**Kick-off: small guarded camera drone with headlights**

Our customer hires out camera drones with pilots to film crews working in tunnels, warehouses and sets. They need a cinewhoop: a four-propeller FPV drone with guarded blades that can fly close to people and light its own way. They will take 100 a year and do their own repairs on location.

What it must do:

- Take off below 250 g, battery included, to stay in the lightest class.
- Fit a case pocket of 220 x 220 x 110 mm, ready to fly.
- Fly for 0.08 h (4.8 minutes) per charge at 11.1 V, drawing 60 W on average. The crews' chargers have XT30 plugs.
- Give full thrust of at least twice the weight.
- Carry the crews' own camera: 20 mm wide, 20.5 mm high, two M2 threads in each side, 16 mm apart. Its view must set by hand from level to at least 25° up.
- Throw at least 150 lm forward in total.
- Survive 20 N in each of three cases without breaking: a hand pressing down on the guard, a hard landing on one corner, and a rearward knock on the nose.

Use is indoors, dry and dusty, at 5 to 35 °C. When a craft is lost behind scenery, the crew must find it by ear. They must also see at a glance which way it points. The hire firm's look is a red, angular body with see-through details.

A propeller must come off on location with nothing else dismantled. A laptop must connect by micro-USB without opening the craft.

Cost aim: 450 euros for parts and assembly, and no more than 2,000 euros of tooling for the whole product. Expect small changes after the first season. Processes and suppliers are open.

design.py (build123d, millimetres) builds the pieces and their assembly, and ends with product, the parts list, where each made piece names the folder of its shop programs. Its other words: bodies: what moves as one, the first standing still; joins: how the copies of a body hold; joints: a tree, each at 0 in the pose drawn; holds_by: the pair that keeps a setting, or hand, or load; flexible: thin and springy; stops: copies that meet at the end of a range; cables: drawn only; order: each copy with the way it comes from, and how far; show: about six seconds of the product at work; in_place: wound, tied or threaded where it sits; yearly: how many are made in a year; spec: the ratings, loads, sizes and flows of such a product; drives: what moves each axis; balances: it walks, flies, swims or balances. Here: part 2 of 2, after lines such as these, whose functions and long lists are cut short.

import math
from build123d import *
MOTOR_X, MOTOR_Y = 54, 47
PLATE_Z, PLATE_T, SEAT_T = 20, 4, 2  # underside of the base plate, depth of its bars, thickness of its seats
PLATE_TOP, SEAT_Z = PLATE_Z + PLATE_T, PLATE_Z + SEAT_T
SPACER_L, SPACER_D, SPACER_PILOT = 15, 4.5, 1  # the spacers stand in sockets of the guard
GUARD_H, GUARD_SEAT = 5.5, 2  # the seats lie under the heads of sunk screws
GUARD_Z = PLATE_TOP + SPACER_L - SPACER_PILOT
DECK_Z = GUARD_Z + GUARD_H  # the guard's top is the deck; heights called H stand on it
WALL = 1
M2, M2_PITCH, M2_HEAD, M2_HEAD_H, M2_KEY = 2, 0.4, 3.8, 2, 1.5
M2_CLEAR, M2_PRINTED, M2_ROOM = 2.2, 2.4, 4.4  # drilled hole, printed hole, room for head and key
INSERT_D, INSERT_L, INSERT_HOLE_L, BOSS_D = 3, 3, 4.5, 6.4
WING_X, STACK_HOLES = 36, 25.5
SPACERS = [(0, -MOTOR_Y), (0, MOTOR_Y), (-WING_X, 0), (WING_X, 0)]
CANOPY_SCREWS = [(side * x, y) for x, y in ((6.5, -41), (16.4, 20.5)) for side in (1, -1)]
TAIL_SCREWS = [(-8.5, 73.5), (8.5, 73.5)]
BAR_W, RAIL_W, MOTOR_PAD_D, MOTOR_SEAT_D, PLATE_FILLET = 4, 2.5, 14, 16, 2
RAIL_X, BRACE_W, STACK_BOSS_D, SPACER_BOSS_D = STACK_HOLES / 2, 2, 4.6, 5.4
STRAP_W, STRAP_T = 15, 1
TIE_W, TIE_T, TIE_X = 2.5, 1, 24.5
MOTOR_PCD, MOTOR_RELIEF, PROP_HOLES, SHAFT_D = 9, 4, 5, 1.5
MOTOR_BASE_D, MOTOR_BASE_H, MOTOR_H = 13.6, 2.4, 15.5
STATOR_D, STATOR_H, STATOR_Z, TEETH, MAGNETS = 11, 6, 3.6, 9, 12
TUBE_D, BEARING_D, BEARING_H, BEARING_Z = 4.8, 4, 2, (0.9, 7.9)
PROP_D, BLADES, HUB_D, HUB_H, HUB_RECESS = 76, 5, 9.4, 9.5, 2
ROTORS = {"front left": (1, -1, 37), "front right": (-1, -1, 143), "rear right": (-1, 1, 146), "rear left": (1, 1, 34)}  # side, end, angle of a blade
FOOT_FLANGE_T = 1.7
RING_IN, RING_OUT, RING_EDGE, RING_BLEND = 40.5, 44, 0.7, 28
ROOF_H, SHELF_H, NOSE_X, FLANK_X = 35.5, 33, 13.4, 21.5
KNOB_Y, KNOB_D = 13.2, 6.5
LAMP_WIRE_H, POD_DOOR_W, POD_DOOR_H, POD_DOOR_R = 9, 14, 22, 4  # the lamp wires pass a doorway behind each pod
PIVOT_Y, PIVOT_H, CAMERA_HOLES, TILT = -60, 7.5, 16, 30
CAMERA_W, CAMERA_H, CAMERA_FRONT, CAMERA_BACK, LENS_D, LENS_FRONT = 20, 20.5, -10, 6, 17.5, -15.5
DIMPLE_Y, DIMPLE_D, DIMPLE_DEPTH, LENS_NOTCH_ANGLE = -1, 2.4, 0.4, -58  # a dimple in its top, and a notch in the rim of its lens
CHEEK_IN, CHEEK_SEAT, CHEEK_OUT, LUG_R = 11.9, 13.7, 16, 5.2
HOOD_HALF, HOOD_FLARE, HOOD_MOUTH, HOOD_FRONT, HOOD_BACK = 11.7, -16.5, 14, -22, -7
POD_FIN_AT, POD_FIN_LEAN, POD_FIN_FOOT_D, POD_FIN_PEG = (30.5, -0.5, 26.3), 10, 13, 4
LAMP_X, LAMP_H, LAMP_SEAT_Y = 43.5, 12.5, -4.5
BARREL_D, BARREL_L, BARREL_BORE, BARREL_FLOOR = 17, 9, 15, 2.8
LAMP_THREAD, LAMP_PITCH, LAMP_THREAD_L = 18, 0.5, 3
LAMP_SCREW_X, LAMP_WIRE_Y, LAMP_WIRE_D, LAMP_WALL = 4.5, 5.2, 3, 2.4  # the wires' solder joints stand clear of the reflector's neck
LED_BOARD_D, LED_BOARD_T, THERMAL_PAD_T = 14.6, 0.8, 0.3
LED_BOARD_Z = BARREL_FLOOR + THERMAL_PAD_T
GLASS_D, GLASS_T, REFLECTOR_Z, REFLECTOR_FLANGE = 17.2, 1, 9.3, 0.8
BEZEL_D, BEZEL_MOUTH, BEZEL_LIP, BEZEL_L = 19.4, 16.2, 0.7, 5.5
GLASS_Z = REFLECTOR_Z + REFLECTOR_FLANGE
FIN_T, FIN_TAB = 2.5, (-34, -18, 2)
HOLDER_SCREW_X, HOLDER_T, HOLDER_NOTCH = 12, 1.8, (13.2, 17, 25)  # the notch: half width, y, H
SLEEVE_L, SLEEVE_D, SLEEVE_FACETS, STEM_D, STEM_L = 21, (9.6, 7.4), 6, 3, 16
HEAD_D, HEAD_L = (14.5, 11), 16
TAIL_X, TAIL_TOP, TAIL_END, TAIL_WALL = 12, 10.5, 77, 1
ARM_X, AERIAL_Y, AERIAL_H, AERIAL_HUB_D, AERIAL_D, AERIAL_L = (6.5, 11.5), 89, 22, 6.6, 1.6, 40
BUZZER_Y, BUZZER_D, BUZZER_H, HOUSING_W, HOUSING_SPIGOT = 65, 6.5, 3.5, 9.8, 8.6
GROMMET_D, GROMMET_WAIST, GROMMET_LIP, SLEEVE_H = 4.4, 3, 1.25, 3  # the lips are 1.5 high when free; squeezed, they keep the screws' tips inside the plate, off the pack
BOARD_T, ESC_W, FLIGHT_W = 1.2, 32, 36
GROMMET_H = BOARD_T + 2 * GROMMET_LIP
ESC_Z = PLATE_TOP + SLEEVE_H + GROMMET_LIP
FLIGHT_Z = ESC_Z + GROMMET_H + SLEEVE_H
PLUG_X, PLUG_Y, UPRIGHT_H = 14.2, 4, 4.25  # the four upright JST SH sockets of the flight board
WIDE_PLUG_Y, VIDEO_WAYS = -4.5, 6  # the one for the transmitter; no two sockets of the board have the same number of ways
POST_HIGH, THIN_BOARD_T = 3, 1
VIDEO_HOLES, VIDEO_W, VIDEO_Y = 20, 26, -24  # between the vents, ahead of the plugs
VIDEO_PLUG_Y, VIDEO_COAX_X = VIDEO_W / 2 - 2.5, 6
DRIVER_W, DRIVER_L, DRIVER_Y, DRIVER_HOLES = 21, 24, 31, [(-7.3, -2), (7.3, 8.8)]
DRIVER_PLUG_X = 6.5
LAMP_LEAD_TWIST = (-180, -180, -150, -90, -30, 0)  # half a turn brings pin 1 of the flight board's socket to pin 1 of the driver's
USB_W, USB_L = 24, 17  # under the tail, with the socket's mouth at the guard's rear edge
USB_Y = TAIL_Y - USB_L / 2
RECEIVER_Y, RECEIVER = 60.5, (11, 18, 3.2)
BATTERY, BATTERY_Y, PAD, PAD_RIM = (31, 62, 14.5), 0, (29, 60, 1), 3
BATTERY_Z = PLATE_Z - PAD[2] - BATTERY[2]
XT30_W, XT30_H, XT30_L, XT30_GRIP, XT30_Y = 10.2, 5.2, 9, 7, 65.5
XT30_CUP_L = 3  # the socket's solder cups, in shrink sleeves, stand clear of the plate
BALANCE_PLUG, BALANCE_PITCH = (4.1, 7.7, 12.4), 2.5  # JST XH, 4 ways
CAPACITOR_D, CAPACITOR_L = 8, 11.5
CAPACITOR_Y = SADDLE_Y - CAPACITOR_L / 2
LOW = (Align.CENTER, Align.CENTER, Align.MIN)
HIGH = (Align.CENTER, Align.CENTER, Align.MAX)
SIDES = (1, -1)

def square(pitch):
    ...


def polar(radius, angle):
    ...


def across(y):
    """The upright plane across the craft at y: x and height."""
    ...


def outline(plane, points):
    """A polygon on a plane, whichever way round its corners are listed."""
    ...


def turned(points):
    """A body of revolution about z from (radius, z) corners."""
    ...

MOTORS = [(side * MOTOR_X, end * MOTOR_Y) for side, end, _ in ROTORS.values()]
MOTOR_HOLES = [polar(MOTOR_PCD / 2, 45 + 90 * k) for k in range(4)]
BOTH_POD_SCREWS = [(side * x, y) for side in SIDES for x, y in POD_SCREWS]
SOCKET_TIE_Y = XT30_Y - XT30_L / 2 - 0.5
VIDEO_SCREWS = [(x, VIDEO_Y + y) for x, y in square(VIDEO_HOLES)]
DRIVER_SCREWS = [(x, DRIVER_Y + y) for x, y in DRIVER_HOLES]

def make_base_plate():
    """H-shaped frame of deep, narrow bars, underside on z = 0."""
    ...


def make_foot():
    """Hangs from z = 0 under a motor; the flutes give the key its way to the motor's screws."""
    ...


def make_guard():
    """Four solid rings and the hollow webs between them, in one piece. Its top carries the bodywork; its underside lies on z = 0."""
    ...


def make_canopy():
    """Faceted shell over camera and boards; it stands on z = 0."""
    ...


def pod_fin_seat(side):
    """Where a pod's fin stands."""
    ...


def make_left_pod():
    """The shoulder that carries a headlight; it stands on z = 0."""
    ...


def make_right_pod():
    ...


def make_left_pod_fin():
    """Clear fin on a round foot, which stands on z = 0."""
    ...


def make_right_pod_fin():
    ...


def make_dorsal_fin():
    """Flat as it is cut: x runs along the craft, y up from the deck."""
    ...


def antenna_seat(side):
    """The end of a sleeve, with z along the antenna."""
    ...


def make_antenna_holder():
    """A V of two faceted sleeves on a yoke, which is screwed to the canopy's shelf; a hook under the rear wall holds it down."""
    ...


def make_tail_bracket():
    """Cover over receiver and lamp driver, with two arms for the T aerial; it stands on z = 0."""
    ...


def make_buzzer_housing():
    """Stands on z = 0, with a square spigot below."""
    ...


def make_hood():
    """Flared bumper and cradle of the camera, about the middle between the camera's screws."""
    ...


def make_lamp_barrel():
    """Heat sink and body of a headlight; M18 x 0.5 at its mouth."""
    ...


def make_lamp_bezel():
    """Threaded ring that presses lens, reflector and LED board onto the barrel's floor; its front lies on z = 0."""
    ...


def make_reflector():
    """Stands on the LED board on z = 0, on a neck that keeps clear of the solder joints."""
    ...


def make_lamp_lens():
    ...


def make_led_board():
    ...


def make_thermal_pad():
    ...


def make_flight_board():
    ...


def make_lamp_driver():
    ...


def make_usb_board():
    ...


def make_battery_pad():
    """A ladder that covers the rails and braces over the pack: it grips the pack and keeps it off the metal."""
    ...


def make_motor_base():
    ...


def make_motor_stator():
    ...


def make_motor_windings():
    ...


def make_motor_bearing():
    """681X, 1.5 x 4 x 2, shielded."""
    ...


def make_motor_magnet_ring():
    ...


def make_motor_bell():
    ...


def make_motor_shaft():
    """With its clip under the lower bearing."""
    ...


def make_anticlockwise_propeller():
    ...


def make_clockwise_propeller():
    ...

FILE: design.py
# ---------------------------------------------------------------- bought: camera, radios, supply

def make_camera():
    with BuildPart() as camera:
        with BuildSketch(across(CAMERA_BACK)):
            RectangleRounded(CAMERA_W, CAMERA_H, 1)
        extrude(amount=CAMERA_BACK - CAMERA_FRONT)
        chamfer(camera.edges().group_by(Axis.Y)[-1], 0.6)
        with BuildSketch(across(CAMERA_FRONT)):
            RectangleRounded(LENS_D, LENS_D, 6.5)
        extrude(amount=CAMERA_FRONT - LENS_FRONT)
        fillet(camera.edges().group_by(Axis.Y)[0], 0.5)
        with Locations(across(LENS_FRONT)):
            Hole(LENS_D / 2 - 1.8, 1.5)
            with Locations(polar(LENS_D / 2 - 0.3, LENS_NOTCH_ANGLE)):
                Hole(DIMPLE_D / 3, DIMPLE_DEPTH)
        with Locations((0, DIMPLE_Y, CAMERA_H / 2)):
            Hole(DIMPLE_D / 2, DIMPLE_DEPTH)
        add(make_camera_lens(), mode=Mode.SUBTRACT)
        for side in SIDES:
            with Locations(Plane.YZ.offset(side * CAMERA_W / 2)), Locations((0, CAMERA_HOLES / 2), (0, -CAMERA_HOLES / 2)):
                Hole(M2 / 2, 3)
    return camera.part


def make_camera_lens():
    radius = LENS_D / 2 - 1.4
    with BuildPart() as lens:
        with BuildSketch():
            with BuildLine():
                Polyline((0, LENS_FRONT + 0.3), (0, LENS_FRONT + 3), (radius, LENS_FRONT + 3), (radius, LENS_FRONT + 1.6))
                TangentArc((0, LENS_FRONT + 0.3), (radius, LENS_FRONT + 1.6), tangent=(1, 0))
            make_face()
        revolve(axis=Axis.Y)
    return lens.part


def make_antenna():
    """Its head stands on z = 0, its stem points down."""
    collar, tip = HEAD_D[0] / 2, HEAD_D[1] / 2
    with BuildPart() as antenna:
        add(turned([(0, -STEM_L), (STEM_D / 2 - 0.3, -STEM_L), (STEM_D / 2, 0.3 - STEM_L), (STEM_D / 2, 0), (collar - 0.9, 0), (collar - 0.7, -0.9), (collar, -0.9),
                    (collar, 0.8), (collar - 0.5, 1.3), (tip, HEAD_L - 0.6), (tip - 0.6, HEAD_L), (0, HEAD_L)]))
    return antenna.part


def make_t_aerial():
    with BuildPart() as aerial:
        Cylinder(AERIAL_D / 2, AERIAL_L, rotation=(0, 90, 0))
        Box(6, 3.2, 2.8)
    return aerial.part


def make_speed_controller():
    with BuildPart() as esc:
        with BuildSketch():
            RectangleRounded(ESC_W, ESC_W, 3)
            with Locations(square(STACK_HOLES)):
                Circle(GROMMET_WAIST / 2, mode=Mode.SUBTRACT)
        extrude(amount=BOARD_T)
        with GridLocations(7, 3.6, 4, 6):  # 24 MOSFETs
            Box(3.3, 3.2, 0.9, align=HIGH)
        with Locations((0, 0, BOARD_T)):
            with GridLocations(12, 10, 2, 2):  # a controller for each motor
                Box(4, 4, 0.9, align=LOW)
            with GridLocations(ESC_W - 2.5, 3.2, 2, 6):  # motor pads
                Box(2.3, 2.2, 0.3, align=LOW)
            with Locations((-4, ESC_W / 2 - 2), (4, ESC_W / 2 - 2)):  # battery pads
                Box(5, 3.6, 0.3, align=LOW)
            with Locations((0, 2.3 - ESC_W / 2)):  # JST SH, 8 ways
                Box(10, 4.3, 2.9, align=LOW)
    return esc.part


def make_video_transmitter():
    with BuildPart() as unit:
        with BuildSketch():
            RectangleRounded(VIDEO_W, VIDEO_W, 2.5)
            with Locations(square(VIDEO_HOLES)):
                Circle(M2_CLEAR / 2, mode=Mode.SUBTRACT)
        extrude(amount=THIN_BOARD_T)
        with Locations((0, 0, THIN_BOARD_T)):
            Box(VIDEO_W - 2, 13.5, 3, align=LOW)  # shield with cooling fins
            with GridLocations(2.4, 0, 10, 1):
                Box(0.9, 13.5, 6.5, align=LOW)
            with Locations((0, 2.3 - VIDEO_W / 2)):  # camera socket
                Box(10, 4, 2, align=LOW)
            with Locations([(side * VIDEO_COAX_X, VIDEO_PLUG_Y) for side in SIDES]):  # U.FL
                Cylinder(1.3, 2, align=LOW)
            with Locations((0, VIDEO_PLUG_Y)):  # JST SH, upright
                Box(VIDEO_WAYS + 2, 3, UPRIGHT_H, align=LOW)
    return unit.part


def make_receiver():
    with BuildPart() as receiver:
        Box(*RECEIVER, align=LOW)
        fillet(receiver.edges().filter_by(Axis.Y).group_by(Axis.Z)[-1], 1)
    return receiver.part


def make_buzzer():
    with BuildPart() as buzzer:
        Cylinder(BUZZER_D / 2, BUZZER_H, align=LOW)
        with Locations((0, 0, BUZZER_H)):
            Hole(0.6, 1)
    return buzzer.part


def make_battery():
    with BuildPart() as battery:
        Box(*BATTERY, align=LOW)
        fillet(battery.edges(), 1.5)
    return battery.part


def make_balance_plug():
    with BuildPart() as plug:
        Box(*BALANCE_PLUG)
        chamfer(plug.edges().filter_by(Axis.Y), 0.3)
    return plug.part


def band(half, low, high, thick, width, radius):
    """A closed strap in the x-z plane, round what reaches from low to high."""
    with BuildPart() as strap:
        with BuildSketch(Plane.XZ), Locations((0, (low + high) / 2)):
            RectangleRounded(2 * (half + thick), high - low + 2 * thick, radius + thick)
            RectangleRounded(2 * half, high - low, radius, mode=Mode.SUBTRACT)
        extrude(amount=width / 2, both=True)
    return strap.part


def make_battery_strap():
    """Round the pack and the rails; on the right it also holds the balance plug against the pack, out of the propellers' reach."""
    half, rail, low, high = BATTERY[0] / 2, RAIL_X + RAIL_W / 2, BATTERY_Z - PLATE_Z, -PAD[2]
    bulge, spare = half + BALANCE_PLUG[0], (BATTERY[2] - BALANCE_PLUG[2]) / 2
    inside = outline(Plane.XY, [(half, low), (half, high), (rail, PLATE_T), (-rail, PLATE_T), (-bulge, high - spare), (-bulge, low + spare), (-half, low)])
    with BuildPart() as strap:
        with BuildSketch(Plane.XZ):
            offset(inside, STRAP_T)
            add(inside, mode=Mode.SUBTRACT)
        extrude(amount=STRAP_W / 2, both=True)
    return strap.part


def make_arm_tie():
    """Round a cross bar and the three motor wires on it; its head lies beside the bar."""
    with BuildPart() as tie:
        add(band(BAR_W / 2, 0, PLATE_T + 1.2, TIE_T, TIE_W, 0.05))
        with Locations((BAR_W / 2 + TIE_T / 2, 0, PLATE_T / 2 + 0.6)):
            Box(3.4, 4.5, 4.5, align=(Align.MIN, Align.CENTER, Align.CENTER))
    return tie.part


def make_socket_tie():
    with BuildPart() as tie:
        add(band(XT30_W / 2, 0, SEAT_T + XT30_H, TIE_T, TIE_W, 0.05))
        with Locations((0, 0, -0.5)):
            Box(4.5, 4.5, 3.4, align=HIGH)
    return tie.part


def xt30_face(y, inset=0):
    """Keyed by two cut corners."""
    w, h = XT30_W / 2 - inset, XT30_H / 2 - inset
    return outline(across(y), [(x, z + XT30_H / 2) for x, z in ((w, -h), (w, h), (1.3 - w, h), (-w, h - 1.3), (-w, 1.3 - h), (1.3 - w, -h))])


def make_battery_socket():
    with BuildPart() as socket:
        extrude(xt30_face(0), XT30_L, dir=(0, -1, 0))
        extrude(xt30_face(0, 0.6), 5, dir=(0, -1, 0), mode=Mode.SUBTRACT)
    return socket.part


def make_battery_plug():
    with BuildPart() as plug:
        extrude(xt30_face(0), XT30_GRIP, dir=(0, 1, 0))
        extrude(xt30_face(0, 0.58), 4.8, dir=(0, -1, 0))
    return plug.part


def make_capacitor():
    with BuildPart() as capacitor:
        Cylinder(CAPACITOR_D / 2, CAPACITOR_L, align=LOW)
        fillet(capacitor.edges().filter_by(GeomType.CIRCLE), 0.6)
    return capacitor.part


# ---------------------------------------------------------------- bought: fasteners

def screw(length, head=M2_HEAD, high=M2_HEAD_H, edge=0.2):
    """M2 with a hexagon socket; the head bears on z = 0."""
    with BuildPart() as bolt:
        add(turned([(0, -length), (M2 / 2 - 0.25, -length), (M2 / 2, 0.25 - length), (M2 / 2, 0), (head / 2, 0), (head / 2, high - edge), (head / 2 - edge, high), (0, high)]))
        with BuildSketch(Plane.XY.offset(high)):
            RegularPolygon((M2_KEY if high == M2_HEAD_H else 1.3) / 2, 6, major_radius=False)
        extrude(amount=-min(1, high - 0.3), mode=Mode.SUBTRACT)
    return bolt.part


def sleeve(outer, bore, length, align=LOW):
    with BuildPart() as body:
        Cylinder(outer / 2, length, align=align)
        Hole(bore / 2)
    return body.part


def make_grommet():
    with BuildPart() as grommet:
        Cylinder(GROMMET_WAIST / 2, GROMMET_H, align=LOW)
        with Locations((0, 0, 0), (0, 0, GROMMET_H - GROMMET_LIP)):
            Cylinder(GROMMET_D / 2, GROMMET_LIP, align=LOW)
        Hole(M2 / 2 + 0.05)
    return grommet.part


# ---------------------------------------------------------------- places

ON_DECK = Pos(0, 0, DECK_Z)
FLIP = Rot(180, 0, 0)
STATORS = [Pos(x, y, SEAT_Z) for x, y in MOTORS]
BELLS = [place * Rot(0, 0, angle) for place, (_, _, angle) in zip(STATORS, ROTORS.values())]
CAMERA = ON_DECK * Pos(0, PIVOT_Y, PIVOT_H + CAMERA_HOLES / 2)
LAMPS = [ON_DECK * Pos(side * LAMP_X, LAMP_SEAT_Y, LAMP_H) * Rot(90, 0, 0) for side in SIDES]
HOLDER_SCREWS = [(side * HOLDER_SCREW_X, KNOB_Y) for side in SIDES]
GROMMET_Z = (ESC_Z - GROMMET_LIP, FLIGHT_Z - GROMMET_LIP)
BALANCE_AT = (-BATTERY[0] / 2 - BALANCE_PLUG[0] / 2, BATTERY_Y + (STRAP_W - BALANCE_PLUG[1]) / 2, BATTERY_Z + BATTERY[2] / 2)
BOARD_Z = DECK_Z + POST_HIGH  # underside of the transmitter and the lamp driver


def at(points, z):
    return [Pos(x, y, z) for x, y in points]


if __name__ == "__main__":
    short, middle, long = screw(5), screw(6), screw(10)
    insert, grommet, bearing = sleeve(INSERT_D, M2, INSERT_L, HIGH), make_grommet(), make_motor_bearing()
    base, stator, windings = make_motor_base(), make_motor_stator(), make_motor_windings()
    bell, magnets, shaft = make_motor_bell(), make_motor_magnet_ring(), make_motor_shaft()
    clockwise, anticlockwise, foot = make_clockwise_propeller(), make_anticlockwise_propeller(), make_foot()
    assembly = Compound(children=[
        Pos(0, 0, PLATE_Z) * make_base_plate(),  # Base plate-1
        *[place * foot for place in at(MOTORS, PLATE_Z)],  # Foot
        *[place * base for place in STATORS],  # Motor base
        *[place * stator for place in STATORS],  # Motor stator
        *[place * windings for place in STATORS],  # Motor windings
        *[place * Pos(0, 0, z) * bearing for place in STATORS for z in BEARING_Z],  # Motor bearing
        *[place * bell for place in BELLS],  # Motor bell
        *[place * magnets for place in BELLS],  # Motor magnet ring
        *[place * shaft for place in BELLS],  # Motor shaft
        *[place * Pos(0, 0, MOTOR_H) * clockwise for place in BELLS[0::2]],  # Clockwise propeller
        *[place * Pos(0, 0, MOTOR_H) * anticlockwise for place in BELLS[1::2]],  # Anticlockwise propeller
        *[place * Pos(side * PROP_HOLES / 2, 0, MOTOR_H + HUB_H - HUB_RECESS) * screw(10, 3.5, 1.3, 0.7) for place in BELLS for side in SIDES],  # Propeller screw
        *[place * hole * FLIP * middle for place in at(MOTORS, PLATE_Z - FOOT_FLANGE_T) for hole in at(MOTOR_HOLES, 0)],  # Motor screw
        *[Pos(side * TIE_X, end * MOTOR_Y, PLATE_Z) * Rot(0, 0, -90 * end) * make_arm_tie() for side, end, _ in ROTORS.values()],  # Arm tie
        *[place * screw(16) for place in at(square(STACK_HOLES), GROMMET_Z[1] + GROMMET_H)],  # Stack screw
        *[place * grommet for z in GROMMET_Z for place in at(square(STACK_HOLES), z)],  # Grommet
        *[place * sleeve(4, M2_CLEAR, SLEEVE_H) for z in GROMMET_Z for place in at(square(STACK_HOLES), z - SLEEVE_H)],  # Stack sleeve
        Pos(0, 0, ESC_Z) * make_speed_controller(),  # Speed controller-1
        Pos(0, 0, FLIGHT_Z) * make_flight_board(),  # Flight board-1
        Pos(0, CAPACITOR_Y, SEAT_Z + CAPACITOR_D / 2) * Rot(-90, 0, 0) * make_capacitor(),  # Capacitor-1
        Pos(0, XT30_Y, SEAT_Z) * make_battery_socket(),  # Battery socket-1
        Pos(0, SOCKET_TIE_Y, PLATE_Z) * make_socket_tie(),  # Socket tie-1
        Pos(0, XT30_Y, SEAT_Z) * make_battery_plug(),  # Battery plug-1
        Pos(0, BATTERY_Y, PLATE_Z - PAD[2]) * make_battery_pad(),  # Battery pad-1
        Pos(0, BATTERY_Y, BATTERY_Z) * make_battery(),  # Battery-1
        Pos(*BALANCE_AT) * make_balance_plug(),  # Balance plug-1
        Pos(0, BATTERY_Y, PLATE_Z) * make_battery_strap(),  # Battery strap-1
        *[place * sleeve(SPACER_D, M2, SPACER_L) for place in at(SPACERS, PLATE_TOP)],  # Spacer
        *[place * FLIP * long for place in at(SPACERS, PLATE_Z)],  # Plate screw
        *[place * long for place in at(SPACERS, DECK_Z)],  # Deck screw
        Pos(0, 0, GUARD_Z) * make_guard(),  # Guard-1
        *[place * insert for place in at(VIDEO_SCREWS + DRIVER_SCREWS, BOARD_Z)],  # Deck insert
        *[place * short for place in at(VIDEO_SCREWS + DRIVER_SCREWS, BOARD_Z + THIN_BOARD_T)],  # Board screw
        Pos(0, VIDEO_Y, BOARD_Z) * make_video_transmitter(),  # Video transmitter-1
        Pos(0, DRIVER_Y, BOARD_Z) * make_lamp_driver(),  # Lamp driver-1
        Pos(0, USB_Y, GUARD_Z) * Rot(0, 180, 0) * make_usb_board(),  # USB board-1
        ON_DECK * Pos(0, RECEIVER_Y, 0) * make_receiver(),  # Receiver-1
        ON_DECK * make_tail_bracket(),  # Tail bracket-1
        *[place * FLIP * insert for place in at(TAIL_SCREWS, DECK_Z)],  # Tail insert
        *[place * FLIP * long for place in at(TAIL_SCREWS, GUARD_Z - THIN_BOARD_T)],  # Tail screw
        ON_DECK * Pos(0, AERIAL_Y, AERIAL_H) * make_t_aerial(),  # T aerial-1
        ON_DECK * Pos(0, BUZZER_Y, TAIL_TOP) * make_buzzer_housing(),  # Buzzer housing-1
        ON_DECK * Pos(0, BUZZER_Y, TAIL_TOP - WALL) * make_buzzer(),  # Buzzer-1
        ON_DECK * make_canopy(),  # Canopy-1
        *[place * insert for place in [p * FLIP for p in at(CANOPY_SCREWS, DECK_Z)] + at(HOLDER_SCREWS, DECK_Z + SHELF_H)],  # Canopy insert
        *[place * FLIP * short for place in at(CANOPY_SCREWS, DECK_Z - GUARD_SEAT)],  # Canopy screw
        ON_DECK * Plane.YZ.offset(-FIN_T / 2).location * make_dorsal_fin(),  # Dorsal fin-1
        ON_DECK * make_antenna_holder(),  # Antenna holder-1
        *[place * screw(5, 5.4, 1.3, 0.4) for place in at(HOLDER_SCREWS, DECK_Z + SHELF_H + HOLDER_T)],  # Holder screw
        *[ON_DECK * antenna_seat(side).location * make_antenna() for side in SIDES],  # Antenna
        CAMERA * make_camera(),  # Camera-1
        CAMERA * make_camera_lens(),  # Camera lens-1
        CAMERA * make_hood(),  # Hood-1
        *[CAMERA * Pos(side * CHEEK_SEAT, 0, up * CAMERA_HOLES / 2) * Rot(0, side * 90, 0) * middle for up in SIDES for side in SIDES],  # Camera screw
        ON_DECK * make_left_pod(),  # Left pod-1
        ON_DECK * make_right_pod(),  # Right pod-1
        *[place * FLIP * insert for place in at(BOTH_POD_SCREWS, DECK_Z)],  # Pod insert
        *[place * FLIP * short for place in at(BOTH_POD_SCREWS, DECK_Z - GUARD_SEAT)],  # Pod screw
        ON_DECK * pod_fin_seat(1) * make_left_pod_fin(),  # Left pod fin-1
        ON_DECK * pod_fin_seat(-1) * make_right_pod_fin(),  # Right pod fin-1
        *[place * make_lamp_barrel() for place in LAMPS],  # Lamp barrel
        *[place * Pos(0, up * LAMP_WIRE_Y, 0) * sleeve(LAMP_WIRE_D + 0.4, 1, 2) for place in LAMPS for up in SIDES],  # Wire bush
        *[place * Pos(0, 0, BARREL_FLOOR) * make_thermal_pad() for place in LAMPS],  # Thermal pad
        *[place * Pos(0, 0, LED_BOARD_Z) * make_led_board() for place in LAMPS],  # LED board
        *[place * Pos(0, 0, LED_BOARD_Z + LED_BOARD_T) * make_reflector() for place in LAMPS],  # Reflector
        *[place * Pos(0, 0, GLASS_Z) * make_lamp_lens() for place in LAMPS],  # Lamp lens
        *[place * Pos(0, 0, GLASS_Z + GLASS_T + BEZEL_LIP) * make_lamp_bezel() for place in LAMPS],  # Lamp bezel
        *[place * Pos(side * LAMP_SCREW_X, 0, -LAMP_WALL) * FLIP * short for place in LAMPS for side in SIDES],  # Lamp screw
    ])


# ---------------------------------------------------------------- the product

def copies(name, *numbers):
    return [f"{name}-{n}" for n in numbers]


def all_of(name, count):
    return copies(name, *range(1, count + 1))


def printed(folder, finish, material="PA12"):
    return {"folder": folder, "material": material, "finish": finish}


def thread(male, start, end, d=M2, pitch=M2_PITCH):
    return {"male": male, "d": d, "pitch": pitch, "from": list(start), "to": list(end)}


def cable(d, finish, points, start=None, end=None, bodies=("frame", "frame")):
    """A lead through points; start and end are its directions at the two terminals."""
    spots = [Vector(p) for p in points]
    ways = [(spots[min(k + 1, len(spots) - 1)] - spots[max(k - 1, 0)]).normalized() for k in range(len(spots))]
    ways[0], ways[-1] = Vector(start) if start else ways[0], Vector(end) if end else ways[-1]
    owners = [bodies[0]] + [bodies[1]] * (len(spots) - 1)
    return {"d": d, "finish": finish, "through": [[owner, [round(v, 2) for v in spot], [round(v, 2) for v in way]] for owner, spot, way in zip(owners, spots, ways)]}


def half_turn(x, y, low, high, way):
    """Points of a lead's bight, which goes out along y at one height and comes back at another."""
    return [(x, y + way * out, (low + high) / 2 + up) for out, up in (polar((high - low) / 2, angle) for angle in range(-90, 91, 30))]


def plug_lead(colours, points, start, end, beside=None, twist=None):
    """The 30 AWG cores of a JST SH lead, side by side at the plug's 1 mm pitch; twist turns the row about the lead at each point."""
    spots = [Vector(p) for p in points]
    ways = [spots[min(k + 1, len(spots) - 1)] - spots[max(k - 1, 0)] for k in range(len(spots))]
    besides = [Vector(way) for way in beside] if beside else [Vector(-way.Y, way.X).normalized() for way in ways]
    if twist:
        besides = [row.rotate(Axis((0, 0, 0), way), angle) for row, way, angle in zip(besides, ways, twist)]
    return [cable(0.7, f"{colour} rubber", [spot + across_it * (n - (len(colours) - 1) / 2) for spot, across_it in zip(spots, besides)], start, end) for n, colour in enumerate(colours)]


def motor_wire(side, end, phase):
    """From under the stator along the cross bar, through its tie, to a pad of the speed controller."""
    bar, lying, pad = MOTOR_Y + 1.2 * (phase - 1), PLATE_TOP + 0.6, 8 - 3.2 * phase
    points = [(MOTOR_X - 4.6, bar, lying - 1), (MOTOR_X - 8.5, bar, lying + 0.1), (MOTOR_X - 14, bar, lying), (TIE_X + 4, bar, lying), (TIE_X - 4, bar, lying), (13 - 1.2 * phase, bar - 6, lying + 0.4),
              (14.5 - 1.2 * phase, 30, lying + 0.6 + 1.2 * phase), (19.5, 19, ESC_Z + 1.2 * phase), (19.8, pad + 4.2, ESC_Z + 2 + 1.2 * phase), (ESC_W / 2 - 1.2, pad, ESC_Z + BOARD_T + 0.8)]
    return cable(1.1, "black rubber", [(side * x, end * y, z) for x, y, z in points], start=(-side, 0, 0), end=(-side, 0, 0))


def lamp_wire(side, up):
    """From the driver, through the canopy's flank, into the back of a barrel."""
    height = DECK_Z + LAMP_H + up * LAMP_WIRE_Y
    core = side * up * 0.5  # both plugs have the anode on the same pin
    points = [(DRIVER_PLUG_X + core, DRIVER_Y - DRIVER_L / 2, BOARD_Z + 2.5), (5.3 + core, 13, DECK_Z + 6.5), (5 + core, 6, DECK_Z + 7), (11, 0.5 + core, DECK_Z + 7.5),
              (FLANK_X, core, DECK_Z + LAMP_WIRE_H), (LAMP_X - 12, 2, height), (LAMP_X - 4, 3, height), (LAMP_X - 1.2, 1.8, height), (LAMP_X, -1, height), (LAMP_X, LAMP_SEAT_Y + 1, height), (LAMP_X, LAMP_SEAT_Y - LED_BOARD_Z, height)]
    return cable(0.8, "red rubber" if up > 0 else "black rubber", [(side * x, y, z) for x, y, z in points], start=(0, -1, 0), end=(0, -1, 0))


def camera_lead():
    """An S of slack takes up the tilt and lets the canopy be lifted."""
    socket = POST_HIGH + THIN_BOARD_T + 1
    points = [(0, y, DECK_Z + h) for y, h in ((PIVOT_Y + CAMERA_BACK, PIVOT_H + 7), (-49, 16.5), (-44.5, 21.5), (-38, 24))]
    points += [*half_turn(0, VIDEO_Y - 2, DECK_Z + 14.5, DECK_Z + 24, 1)[::-1], *half_turn(0, VIDEO_Y - VIDEO_W / 2, DECK_Z + socket, DECK_Z + 14.5, -1)[::-1]]
    return cable(1.4, "black rubber", points, start=REAR, end=REAR, bodies=("camera", "frame"))


def video_lead():
    """A loose arch from the flight board's socket to the transmitter's; both are plugged from above."""
    start, end = Vector(PLUG_X, WIDE_PLUG_Y, PLUG_Z), Vector(0, VIDEO_Y + VIDEO_PLUG_Y, BOARD_Z + THIN_BOARD_T + UPRIGHT_H)
    arch = [(0, start.Z), (0, DECK_Z + 4), (0.05, DECK_Z + 12), (0.25, DECK_Z + 18), (0.5, DECK_Z + 19.5), (0.78, DECK_Z + 18), (1, DECK_Z + 12), (1, end.Z)]  # part of the way, z
    points = [(start.X + part * (end.X - start.X), start.Y + part * (end.Y - start.Y), z) for part, z in arch]
    return plug_lead(["red", "black", "white", "grey", "brown", "yellow"], points, ABOVE, BELOW, beside=[(*polar(1, 90 + 90 * part), 0) for part, _ in arch])


def usb_lead():
    """Under the guard and round the rear spacer, with slack to plug the USB board before it is screwed on."""
    start, end = FLIGHT_Z + SOCKET_H, GUARD_Z - THIN_BOARD_T - 1.4
    points = [(0, FLIGHT_W / 2, start), (0, 21, start), (-3.5, 27, 35), (-2, 35, 33), (6, 41, 32), (8, MOTOR_Y + 1, 32), (4, 54, 34), (0, 59, end), (0, USB_Y - USB_L / 2, end)]
    return plug_lead(["red", "white", "green", "black", "yellow"], points, REAR, REAR)


def balance_wire(n):
    """From a tap of the pack's cells, round its corner, to the plug under the strap."""
    x, y, middle = BALANCE_AT
    z, rear = middle + BALANCE_PITCH * (n - 1.5), BATTERY_Y + BATTERY[1] / 2
    bight = [(x + 4.5 + across_it, rear + 0.5 + back, z) for across_it, back in (polar(4.5, angle) for angle in range(0, 181, 45))]
    return cable(1.1, "red rubber" if n == 3 else "black rubber", [(x + 9, rear, z), *bight[1:], (x, y + BALANCE_PLUG[1] / 2, z)], start=REAR, end=FRONT)


def antenna_lead(side):
    """With a loop under the roof, so that it can be plugged in while the canopy is lifted."""
    seat = antenna_seat(side)
    along = [tuple(seat.origin + Vector(0, 0, DECK_Z) - seat.z_dir * depth) for depth in (SLEEVE_L + 6, SLEEVE_L, STEM_L)]
    coax = VIDEO_Y + VIDEO_PLUG_Y
    loop = [(VIDEO_COAX_X, coax, POST_HIGH + THIN_BOARD_T + 2), (VIDEO_COAX_X, coax - 0.5, 10), (6.5, coax - 5, 14), (8, -27, 15.5), (8.5, -32, 20.5), (8.5, -27, 25.5), (8, -10, 26.5), (6, 8, 27), (5, 13.5, 28)]
    return cable(1.1, "grey plastic", [*[(side * x, y, DECK_Z + h) for x, y, h in loop], *along], start=(0, 0, 1), end=tuple(seat.z_dir))


def battery_leads(side):
    """The pack's own lead to its plug, the socket's lead to a battery pad, and a leg of the capacitor."""
    finish, x, level = "red rubber" if side > 0 else "black rubber", side * 2.5, SEAT_Z + XT30_H / 2
    pack, pad = BATTERY_Z + BATTERY[2] / 2 - 1, ESC_Z + BOARD_T + 0.3
    return [cable(2.2, finish, [(x, BATTERY_Y + BATTERY[1] / 2, pack), *half_turn(x, XT30_Y + XT30_GRIP, pack, level, 1)], start=(0, 1, 0), end=(0, -1, 0)),
            cable(2.2, finish, [(x, XT30_Y - XT30_L, level), (x, XT30_Y - XT30_L - XT30_CUP_L, level + 0.2), (side * 4.6, MOTOR_Y + 1, level + 2.6), (side * 6, 34, level + 4), (side * 6, 24, pad + 1), (side * 5, ESC_W / 2 - 2, pad + 1)], start=(0, -1, 0), end=(0, -1, 0)),
            cable(0.6, "tin", [(side * 1.75, CAPACITOR_Y, SEAT_Z + CAPACITOR_D / 2), (side * 2, ESC_W / 2 + 1, pad + 0.2), (side * 2.2, ESC_W / 2 - 1.5, pad + 0.3)], start=(0, -1, 0), end=(0, -1, 0))]


def tail_lead(colours, start_y, x, height, last, end):
    """From an upright plug of the flight board, up through the deck and back over the lamp driver."""
    points = [(-PLUG_X, start_y, PLUG_Z), (-PLUG_X + 0.5, start_y, DECK_Z + 1), (-9, start_y * 0.7, DECK_Z + height - 1), (x, 7, DECK_Z + height), (x, 20, DECK_Z + height), (x, 42, DECK_Z + height - 0.5), *last]
    return plug_lead(colours, points, ABOVE, end)


def put(names, way, travel, **more):
    return {"put": [names] if isinstance(names, str) else names, "from": list(way), "travel": travel, **more}


def motor_parts(n):
    return [*[f"Motor {part}-{n}" for part in ("base", "stator", "windings", "bell", "magnet ring", "shaft")], *copies("Motor bearing", 2 * n - 1, 2 * n)]


def pod_steps(n, hand):
    lamp = [{"put": [f"Lamp barrel-{n}"]}, put(copies("Wire bush", 2 * n - 1, 2 * n), REAR, 5),
            *[put(f"{part}-{n}", FRONT, 14) for part in ("Thermal pad", "LED board", "Reflector", "Lamp lens", "Lamp bezel")]]
    return [{"put": [f"{hand} pod-1"]}, put(copies("Pod insert", 2 * n - 1, 2 * n), BELOW, 5), {"group": f"lamp {n}", "steps": lamp}, put(f"@lamp {n}", FRONT, 12),
            put(copies("Lamp screw", 2 * n - 1, 2 * n), REAR, 20), put(f"{hand} pod fin-1", polar_up(SIDES[n - 1] * POD_FIN_LEAN), 10)]


def polar_up(lean):
    return polar(1, lean)[1], 0, polar(1, lean)[0]


ABOVE, BELOW, FRONT, REAR = (0, 0, 1), (0, 0, -1), (0, -1, 0), (0, 1, 0)
RED, GOLD, BLACK = "#a80d0d paint", "#d8c08a paint", "#1c1c1e plastic"
GOLD_METAL = "#d8c08a anodised"
MOTOR = "brushless outrunner motor 1106, 3800 KV, 11.1 V, 8 A, shaft 1.5"
CAMERA_UNIT = "FPV camera 20 mm, 1080p, 0.8 W, with lens"
PROPELLERS = ["Clockwise propeller-1", "Anticlockwise propeller-1", "Clockwise propeller-2", "Anticlockwise propeller-2"]
PLUG_Z, SOCKET_H = FLIGHT_Z + BOARD_T + UPRIGHT_H, BOARD_T + 1.4  # where leads leave the upright and the lying sockets
PIVOT = [0, PIVOT_Y, DECK_Z + PIVOT_H]

product = {
    "name": "FPV cinewhoop quadcopter drone with headlights",
    "yearly": 100,
    "balances": True,
    "pieces": {
        "Base plate": {"folder": "base_plate", "material": "aluminium 7075-T6", "finish": "black anodised",
                       "threads": [thread(False, (x, y, 0), (x, y, PLATE_T)) for x, y in square(STACK_HOLES)]},
        "Foot": printed("foot", RED),
        "Guard": {**printed("guard", RED), "inside": GOLD},
        "Canopy": printed("canopy", RED),
        "Left pod": printed("left_pod", RED),
        "Right pod": printed("right_pod", RED),
        "Tail bracket": printed("tail_bracket", RED),
        "Antenna holder": printed("antenna_holder", BLACK),
        "Buzzer housing": printed("buzzer_housing", BLACK),
        "Hood": printed("hood", BLACK),
        "Left pod fin": printed("left_pod_fin", "clear", "resin"),
        "Right pod fin": printed("right_pod_fin", "clear", "resin"),
        "Dorsal fin": {"folder": "dorsal_fin", "material": "acrylic", "finish": "clear"},
        "Lamp barrel": {"folder": "lamp_barrel", "material": "aluminium 6061-T6", "finish": "black anodised",
                        "threads": [thread(True, (0, 0, BARREL_L), (0, 0, BARREL_L - LAMP_THREAD_L), LAMP_THREAD, LAMP_PITCH),
                                    *[thread(False, (side * LAMP_SCREW_X, 0, 0), (side * LAMP_SCREW_X, 0, BARREL_FLOOR)) for side in SIDES]]},
        "Lamp bezel": {"folder": "lamp_bezel", "material": "aluminium 6061-T6", "finish": GOLD_METAL,
                       "threads": [thread(False, (0, 0, -BEZEL_L), (0, 0, -BEZEL_LIP - 1), LAMP_THREAD, LAMP_PITCH)]},
        "Reflector": {"folder": "reflector", "material": "aluminium 6061-T6", "finish": "polished aluminium"},
        "Lamp lens": {"folder": "lamp_lens", "material": "acrylic", "finish": "clear"},
        "Flight board": {"folder": "flight_board", "material": "FR4", "finish": "blue"},
        "Lamp driver": {"folder": "lamp_driver", "material": "FR4", "finish": "blue"},
        "USB board": {"folder": "usb_board", "material": "FR4", "finish": "blue"},
        "LED board": {"folder": "led_board", "material": "FR4", "finish": "white"},
        "Battery pad": {"folder": "battery_pad", "material": "rubber EPDM", "finish": "black rubber"},
        "Motor base": {"bought": MOTOR, "material": "aluminium 7075", "finish": "black anodised", "grams": 0.8, "threads": [thread(False, (x, y, 0), (x, y, MOTOR_BASE_H)) for x, y in MOTOR_HOLES]},
        "Motor stator": {"bought": MOTOR, "material": "silicon steel", "finish": "blackened steel", "grams": 1.7},
        "Motor windings": {"bought": MOTOR, "material": "copper", "finish": "copper", "grams": 1},
        "Motor bearing": {"bought": MOTOR, "material": "steel", "finish": "steel", "grams": 0.12},
        "Motor bell": {"bought": MOTOR, "material": "aluminium 7075", "finish": GOLD_METAL, "grams": 1.2,
                       "threads": [thread(False, (side * PROP_HOLES / 2, 0, MOTOR_H), (side * PROP_HOLES / 2, 0, MOTOR_H - 3.4)) for side in SIDES]},
        "Motor magnet ring": {"bought": MOTOR, "material": "steel and neodymium", "finish": "blackened steel", "grams": 1.7},
        "Motor shaft": {"bought": MOTOR, "material": "steel", "finish": "steel", "grams": 0.35},
        "Clockwise propeller": {"bought": "five-blade propeller 76 x 60, clockwise, T-mount", "material": "PC", "finish": "black plastic", "grams": 2},

        "Anticlockwise propeller": {"bought": "five-blade propeller 76 x 60, anticlockwise, T-mount", "material": "PC", "finish": "black plastic", "grams": 2},
        "Speed controller": {"bought": "four-in-one brushless speed controller 4 x 15 A, 7 to 17 V, with current sensor and current limit, holes 25.5", "material": "FR4", "finish": "black plastic", "grams": 5},
        "Video transmitter": {"bought": "digital video transmitter 5.8 GHz, 6 to 25 V, 4 W, holes 20", "material": "FR4 and aluminium", "finish": "grey anodised", "grams": 6},
        "Camera": {"bought": CAMERA_UNIT, "material": "ABS", "finish": "black plastic", "grams": 4,  # its threads are brass inserts
                   "threads": [thread(False, (side * CAMERA_W / 2, 0, up * CAMERA_HOLES / 2), (side * (CAMERA_W / 2 - 3), 0, up * CAMERA_HOLES / 2)) for side in SIDES for up in SIDES]},
        "Camera lens": {"bought": CAMERA_UNIT, "material": "glass", "finish": "#0a0c12 plastic", "grams": 0.7},
        "Antenna": {"bought": "5.8 GHz antenna with U.FL lead", "material": "ABS", "finish": GOLD, "grams": 1.8},
        "Receiver": {"bought": "2.4 GHz radio receiver 5 V 0.5 W, sleeved", "material": "FR4", "finish": "black plastic", "grams": 0.7},
        "T aerial": {"bought": "2.4 GHz T dipole with U.FL lead", "material": "TPE", "finish": "black plastic", "grams": 0.5},
        "Buzzer": {"bought": "active buzzer 5 V 25 mA, 6.5 x 3.5, with leads", "material": "PBT", "finish": "black plastic", "grams": 0.3},
        "Battery": {"bought": "lithium polymer battery 3S 11.1 V 0.65 Ah 75C, 62 x 31 x 14.5, with balance lead", "material": "lithium polymer", "finish": "black plastic", "grams": 57},
        "Balance plug": {"bought": "JST XH plug, 4 ways, 3 A", "material": "PA6", "finish": "natural white nylon", "grams": 0.3},
        "Battery plug": {"bought": "XT30 plug 30 A", "material": "PA6", "finish": "yellow plastic", "grams": 1},
        "Battery socket": {"bought": "XT30 socket 30 A", "material": "PA6", "finish": "yellow plastic", "grams": 0.8},
        "Capacitor": {"bought": "electrolytic capacitor 330 uF 25 V, 8 x 11.5", "material": "aluminium", "finish": "black plastic", "grams": 0.9},
        "Battery strap": {"bought": "hook and loop strap 15 x 130", "material": "fabric", "finish": "black fabric", "grams": 1.2, "flexible": True},
        "Arm tie": {"bought": "cable tie 2.5 x 100, nylon, 80 N", "material": "pa66", "finish": "black plastic", "grams": 0.15, "flexible": True},
        "Socket tie": {"bought": "cable tie 2.5 x 100, nylon, 80 N", "material": "pa66", "finish": "black plastic", "grams": 0.18, "flexible": True},
        "Spacer": {"bought": "round standoff M2 x 15, threaded, aluminium", "material": "aluminium", "finish": "black anodised", "grams": 0.5, "threads": [thread(False, (0, 0, 0), (0, 0, SPACER_L))]},
        "Grommet": {"bought": "silicone grommet M2 for a 3 mm hole, 1.2 mm board, 4.2 high", "material": "silicone", "finish": "blue rubber", "grams": 0.05},
        "Wire bush": {"bought": "silicone grommet for a 3 mm hole, bore 1, 2 long", "material": "silicone", "finish": "black rubber", "grams": 0.02},
        "Thermal pad": {"bought": "thermal pad 0.3 mm, 3 W/mK, insulating, die-cut", "material": "silicone", "finish": "grey rubber", "grams": 0.1},
        "Stack sleeve": {"bought": "round spacer M2 x 3, bore 2.2, outside 4, nylon", "material": "pa6", "finish": "natural white nylon", "grams": 0.03},
        "Propeller screw": {"bought": "button head socket screw M2 x 10 with a nylon patch", "material": "steel", "finish": "steel", "grams": 0.28, "threads": [thread(True, (0, 0, 0), (0, 0, -10))]},
        "Holder screw": {"bought": "wafer head socket screw M2 x 5, aluminium", "material": "aluminium 7075", "finish": "red anodised", "grams": 0.11, "threads": [thread(True, (0, 0, 0), (0, 0, -5))]},
        "Stack screw": {"bought": "ISO4762 M2x16"},
        **{name: {"bought": "ISO4762 M2x10"} for name in ("Plate screw", "Deck screw", "Tail screw")},
        **{name: {"bought": "ISO4762 M2x6", "finish": "blackened steel"} for name in ("Motor screw", "Camera screw")},
        **{name: {"bought": "ISO4762 M2x5"} for name in ("Board screw", "Canopy screw", "Pod screw", "Lamp screw")},
        **{name: {"bought": "INSERT M2x3"} for name in ("Deck insert", "Tail insert", "Canopy insert", "Pod insert")},
    },
    "bodies": {
        "frame": ["Base plate-1"],
        **{f"{name} rotor": [f"Motor bell-{n}", f"Motor magnet ring-{n}", f"Motor shaft-{n}", PROPELLERS[n - 1], *copies("Propeller screw", 2 * n - 1, 2 * n)] for n, name in enumerate(ROTORS, 1)},
        "camera": ["Camera-1", "Camera lens-1", "Hood-1", *all_of("Camera screw", 4)],
    },
    "joins": [
        ["Dorsal fin-1", "Canopy-1", "glue"], ["Left pod fin-1", "Left pod-1", "glue"], ["Right pod fin-1", "Right pod-1", "glue"],
        ["T aerial-1", "Tail bracket-1", "glue"], ["Buzzer-1", "Buzzer housing-1", "glue"], ["Buzzer housing-1", "Tail bracket-1", "glue"],
        *[[antenna, "Antenna holder-1", "glue"] for antenna in all_of("Antenna", 2)],
        ["Battery socket-1", "Base plate-1", "glue"], ["Battery pad-1", "Base plate-1", "glue"], ["Capacitor-1", "Base plate-1", "glue"],
        ["Receiver-1", "Guard-1", "glue"],  # double-sided tape
        *[[f"Lamp bezel-{n}", f"Lamp barrel-{n}", "glue"] for n in (1, 2)],  # a dab of neutral silicone locks the thread, and lets go by hand
        ["Battery plug-1", "Battery socket-1", "press"],  # held by its sprung contacts, and pulled after each flight
        *[["Battery strap-1", held, "tie"] for held in ("Battery-1", "Balance plug-1", "Base plate-1")],  # closed by hook and loop
        ["Socket tie-1", "Battery socket-1", "tie"], ["Socket tie-1", "Base plate-1", "tie"], *[[tie, "Base plate-1", "tie"] for tie in all_of("Arm tie", 4)],
        *[[f"Wire bush-{n}", f"Lamp barrel-{(n + 1) // 2}", "press"] for n in range(1, 5)],
        # The inserts are knurled and set with heat; they are drawn at the size of their holes
        *[[insert, "Guard-1", "press"] for insert in all_of("Deck insert", 6)],
        *[[insert, "Canopy-1", "press"] for insert in all_of("Canopy insert", 6)],
        *[[insert, "Tail bracket-1", "press"] for insert in all_of("Tail insert", 2)],
        *[[f"Pod insert-{n}", "Left pod-1" if n < 3 else "Right pod-1", "press"] for n in range(1, 5)],
    ],
    "joints": [
        *[{"name": f"{name} rotor", "type": "hinge", "on": "frame", "moves": f"{name} rotor", "at": [x, y, SEAT_Z + STATOR_Z + STATOR_H / 2], "axis": [0, 0, 1]} for name, (x, y) in zip(ROTORS, MOTORS)],
        {"name": "camera tilt", "type": "hinge", "on": "frame", "moves": "camera", "at": PIVOT, "axis": [-1, 0, 0], "range": [0, TILT], "holds_by": ["Camera screw-1", "Canopy-1"]},
    ],
    "stops": [{"joint": "camera tilt", "at": angle, "between": ["Camera screw-1", "Canopy-1"]} for angle in (0, TILT)],
    # 3800 KV gives 2.5 mN m an ampere: 10 mN m at 4 A, and 17 at 6.8 A. The propeller takes 6 mN m in hover, near 12,800 rpm, and 17 at 21,000 rpm,
    # where its five blades lift 1.6 N. The speed controller limits the current there; without that, winding and pack would hold each motor to about 8.4 A.
    "drives": [{"joint": f"{name} rotor", "by": [f"Motor stator-{n}", f"Motor magnet ring-{n}"], "rated": 0.01, "peak": 0.017, "speed": 126000} for n, name in enumerate(ROTORS, 1)],
    # Rails
    #   Battery, 11.1 V (12.6 full), 5 A in hover and 28 A at most: pack > XT30 > 18 AWG > speed controller, with 330 uF across its pads. The plug is the isolator.
    #     Like all such packs it has no fuse or protection chip: the buzzer warns of low voltage, and it is charged off the craft, through its XT30 and its balance plug.
    #   Battery, 0.8 A: speed controller > 8-way lead > flight board J1 > 1.5 A fuse; on from there to the video transmitter (J3, 0.4 A) and the lamp driver (J4, 0.2 A).
    #   5 V, 2 A: converter on the flight board > receiver (J5, 0.1 A), buzzer (J6, 25 mA) and the 3.3 V regulator.
    #   3.3 V, 0.6 A: regulator on the flight board > processor and gyro.
    #   205 mA constant: lamp driver J2 and J3 > the two LED boards in series; 0.55 W and 100 lm each, a seventh of the 1.4 A that the LEDs bear.
    # Drives and sensors
    #   Each motor, 8 A peak: a 15 A channel of the speed controller, three 26 AWG wires; it is commanded through J1 and needs no encoder.
    #   Gyro and accelerometer: on the flight board. Battery current: from the speed controller through J1.
    #   Camera: fed and read by the video transmitter through its own lead. Antennas and T aerial: coaxial leads.
    #   USB: the USB board under the tail > 5-way lead > flight board J2. It takes a straight plug from behind, has the boot button, and charges nothing.
    #   Lamp driver: flight board J4 > 3-way lead, pin to pin (1 battery, red; 2 ground, black; 3 switching signal, white) > lamp driver J1.
    #   The flight board's plugs can't be swapped: J1 has 8 ways, J3 6, J2 5, J5 4, J4 3 and J6 2.
    #   Each lead is drawn to the mouth of its socket, without its plug
    #   Stop: the radio's arming switch, or loss of signal, cuts all four motors through the receiver on J5.
    "cables": [
        *[motor_wire(side, end, phase) for side, end, _ in ROTORS.values() for phase in range(3)],
        *[lead for side in SIDES for lead in battery_leads(side)],
        *plug_lead(["black", *["white"] * 5, "black", "red"],
                   [(0, -ESC_W / 2, ESC_Z + SOCKET_H), *half_turn(0, -FLIGHT_W / 2 - 2, ESC_Z + SOCKET_H, FLIGHT_Z + SOCKET_H, -1), (0, -FLIGHT_W / 2, FLIGHT_Z + SOCKET_H)],
                   FRONT, REAR, beside=[(1, 0, 0)] * 9),
        *video_lead(),
        *usb_lead(),
        *[balance_wire(n) for n in range(4)],
        *plug_lead(["white", "black", "red"], [(PLUG_X, PLUG_Y, PLUG_Z), (PLUG_X - 0.5, PLUG_Y, DECK_Z + 0.5), (8, PLUG_Y, DECK_Z + 4), (2, 8, DECK_Z + 5), (0, 14, DECK_Z + 5.5),
                                               (0, DRIVER_Y - DRIVER_L / 2, BOARD_Z + 2.5)], ABOVE, REAR, twist=LAMP_LEAD_TWIST),
        *tail_lead(["red", "black", "white", "yellow"], -PLUG_Y, 0, 9.5, [(0, 47.5, DECK_Z + 6), (0, RECEIVER_Y - RECEIVER[1] / 2 + 1, DECK_Z + RECEIVER[2])], (0, 0.8, -0.6)),
        *tail_lead(["black", "red"], PLUG_Y, -3.5, 11, [(-1, 54, DECK_Z + 6.5), (0, BUZZER_Y - 4, DECK_Z + 5.8), (0, BUZZER_Y, DECK_Z + TAIL_TOP - WALL)], ABOVE),
        cable(1.1, "grey plastic", [(0, RECEIVER_Y + RECEIVER[1] / 2, DECK_Z + 2), (0, TAIL_END, DECK_Z + 4), (0, AERIAL_Y - 2, DECK_Z + 11), (0, AERIAL_Y, DECK_Z + AERIAL_H - 1.4)], start=REAR, end=ABOVE),
        camera_lead(),
        *[antenna_lead(side) for side in SIDES],
        *[lamp_wire(side, up) for side in SIDES for up in SIDES],
    ],
    "order": [
        {"put": ["Base plate-1"]},
        *[put(motor_parts(n), ABOVE, 20) for n in range(1, 5)],
        put(all_of("Foot", 4), BELOW, 10), put(all_of("Motor screw", 16), BELOW, 25),
        put(copies("Stack sleeve", 1, 2, 3, 4), ABOVE, 15),
        {"group": "speed controller", "steps": [{"put": ["Speed controller-1"]}, put(copies("Grommet", 1, 2, 3, 4), ABOVE, 6)]},  # grommets are squeezed through their holes
        put("@speed controller", ABOVE, 20), put(copies("Stack sleeve", 5, 6, 7, 8), ABOVE, 15),
        put("Capacitor-1", ABOVE, 12), put("Battery socket-1", ABOVE, 12),
        {"put": ["Socket tie-1", *all_of("Arm tie", 4)], "in_place": "tied"},
        {"group": "flight board", "steps": [{"put": ["Flight board-1"]}, put(copies("Grommet", 5, 6, 7, 8), ABOVE, 6)]},
        put("@flight board", ABOVE, 12), put(all_of("Stack screw", 4), ABOVE, 20),  # J1 and J2 are plugged now, while the board lies open
        put(all_of("Spacer", 4), ABOVE, 20), put(all_of("Plate screw", 4), BELOW, 12),
        {"group": "guard", "steps": [{"put": ["Guard-1"]}, put(all_of("Deck insert", 6), ABOVE, 6)]},
        put("@guard", ABOVE, 20), put(all_of("Deck screw", 4), ABOVE, 15),
        put(["Video transmitter-1", "Lamp driver-1", "Receiver-1"], ABOVE, 10), put(all_of("Board screw", 6), ABOVE, 20),
        {"group": "tail", "steps": [
            {"put": ["Tail bracket-1"]}, put(all_of("Tail insert", 2), BELOW, 6),
            {"group": "buzzer", "steps": [{"put": ["Buzzer housing-1"]}, put("Buzzer-1", BELOW, 6)]},
            put("@buzzer", ABOVE, 20), put("T aerial-1", REAR, 10)]},
        put("@tail", ABOVE, 30), put("USB board-1", REAR, 20), put(all_of("Tail screw", 2), BELOW, 12),  # J3 to J6 are plugged now, with nothing over them
        {"group": "left pod", "steps": pod_steps(1, "Left")}, put("@left pod", ABOVE, 45),
        {"group": "right pod", "steps": pod_steps(2, "Right")}, put("@right pod", ABOVE, 45),
        put(all_of("Pod screw", 4), BELOW, 35),
        {"group": "canopy", "steps": [
            {"put": ["Canopy-1"]}, put(copies("Canopy insert", 1, 2, 3, 4), BELOW, 6), put(copies("Canopy insert", 5, 6), ABOVE, 8),
            put("Dorsal fin-1", ABOVE, 8), put("Antenna holder-1", REAR, 20), put(all_of("Holder screw", 2), ABOVE, 10),
            *[put(f"Antenna-{n}", antenna_seat(side).z_dir, STEM_L + 4) for n, side in enumerate(SIDES, 1)],
            {"group": "camera", "steps": [{"put": ["Hood-1"]}, put(["Camera-1", "Camera lens-1"], REAR, 25)]},
            put("@camera", FRONT, 25), put(copies("Camera screw", 1, 3), (1, 0, 0), 12), put(copies("Camera screw", 2, 4), (-1, 0, 0), 12)]},
        put("@canopy", ABOVE, 45), put(all_of("Canopy screw", 4), BELOW, 35),
        *[put(propeller, ABOVE, 25, turn={"at": [x, y, 0], "axis": [0, 0, 1], "angle": 180 / BLADES}) for propeller, (x, y) in zip(PROPELLERS[:2], MOTORS)],  # the lamp passes between two blades
        *[{"put": [propeller], "path": [[0, 0, 13], [math.copysign(50, x), 0, 0]]} for propeller, (x, _) in zip(PROPELLERS[2:], MOTORS[2:])],
        put(all_of("Propeller screw", 8), ABOVE, 15),
        put("Battery pad-1", BELOW, 20), put("Battery-1", BELOW, 25), put("Balance plug-1", (-1, 0, 0), 10),
        {"put": ["Battery strap-1"], "in_place": "threaded"}, put("Battery plug-1", REAR, 12),
    ],
    "show": [
        {"move": {"camera tilt": 20}, "seconds": 1},
        {"light": True, "seconds": 0.5},
        {"move": {f"{name} rotor": -1800 * side * -end for name, (side, end, _) in ROTORS.items()}, "seconds": 3.5, "steady": True},
        {"move": {"camera tilt": 0}, "seconds": 1},
    ],
    "spec": {"grams": 213, "volts": 11.1, "watts": 60, "run_hours": 0.08,
             "loads": [{"on": "Guard-1", "newtons": 20, "way": list(BELOW), "at": [MOTOR_X + RING_OUT - 2, MOTOR_Y, GUARD_Z + 2]},
                       {"on": "Foot-1", "newtons": 20, "way": list(ABOVE), "at": [*MOTORS[0], 0]},
                       {"on": "Hood-1", "newtons": 20, "way": list(REAR), "at": [0, PIVOT_Y + HOOD_FRONT, DECK_Z + PIVOT_H + CAMERA_HOLES / 2 + HOOD_MOUTH - 1]}]},
}
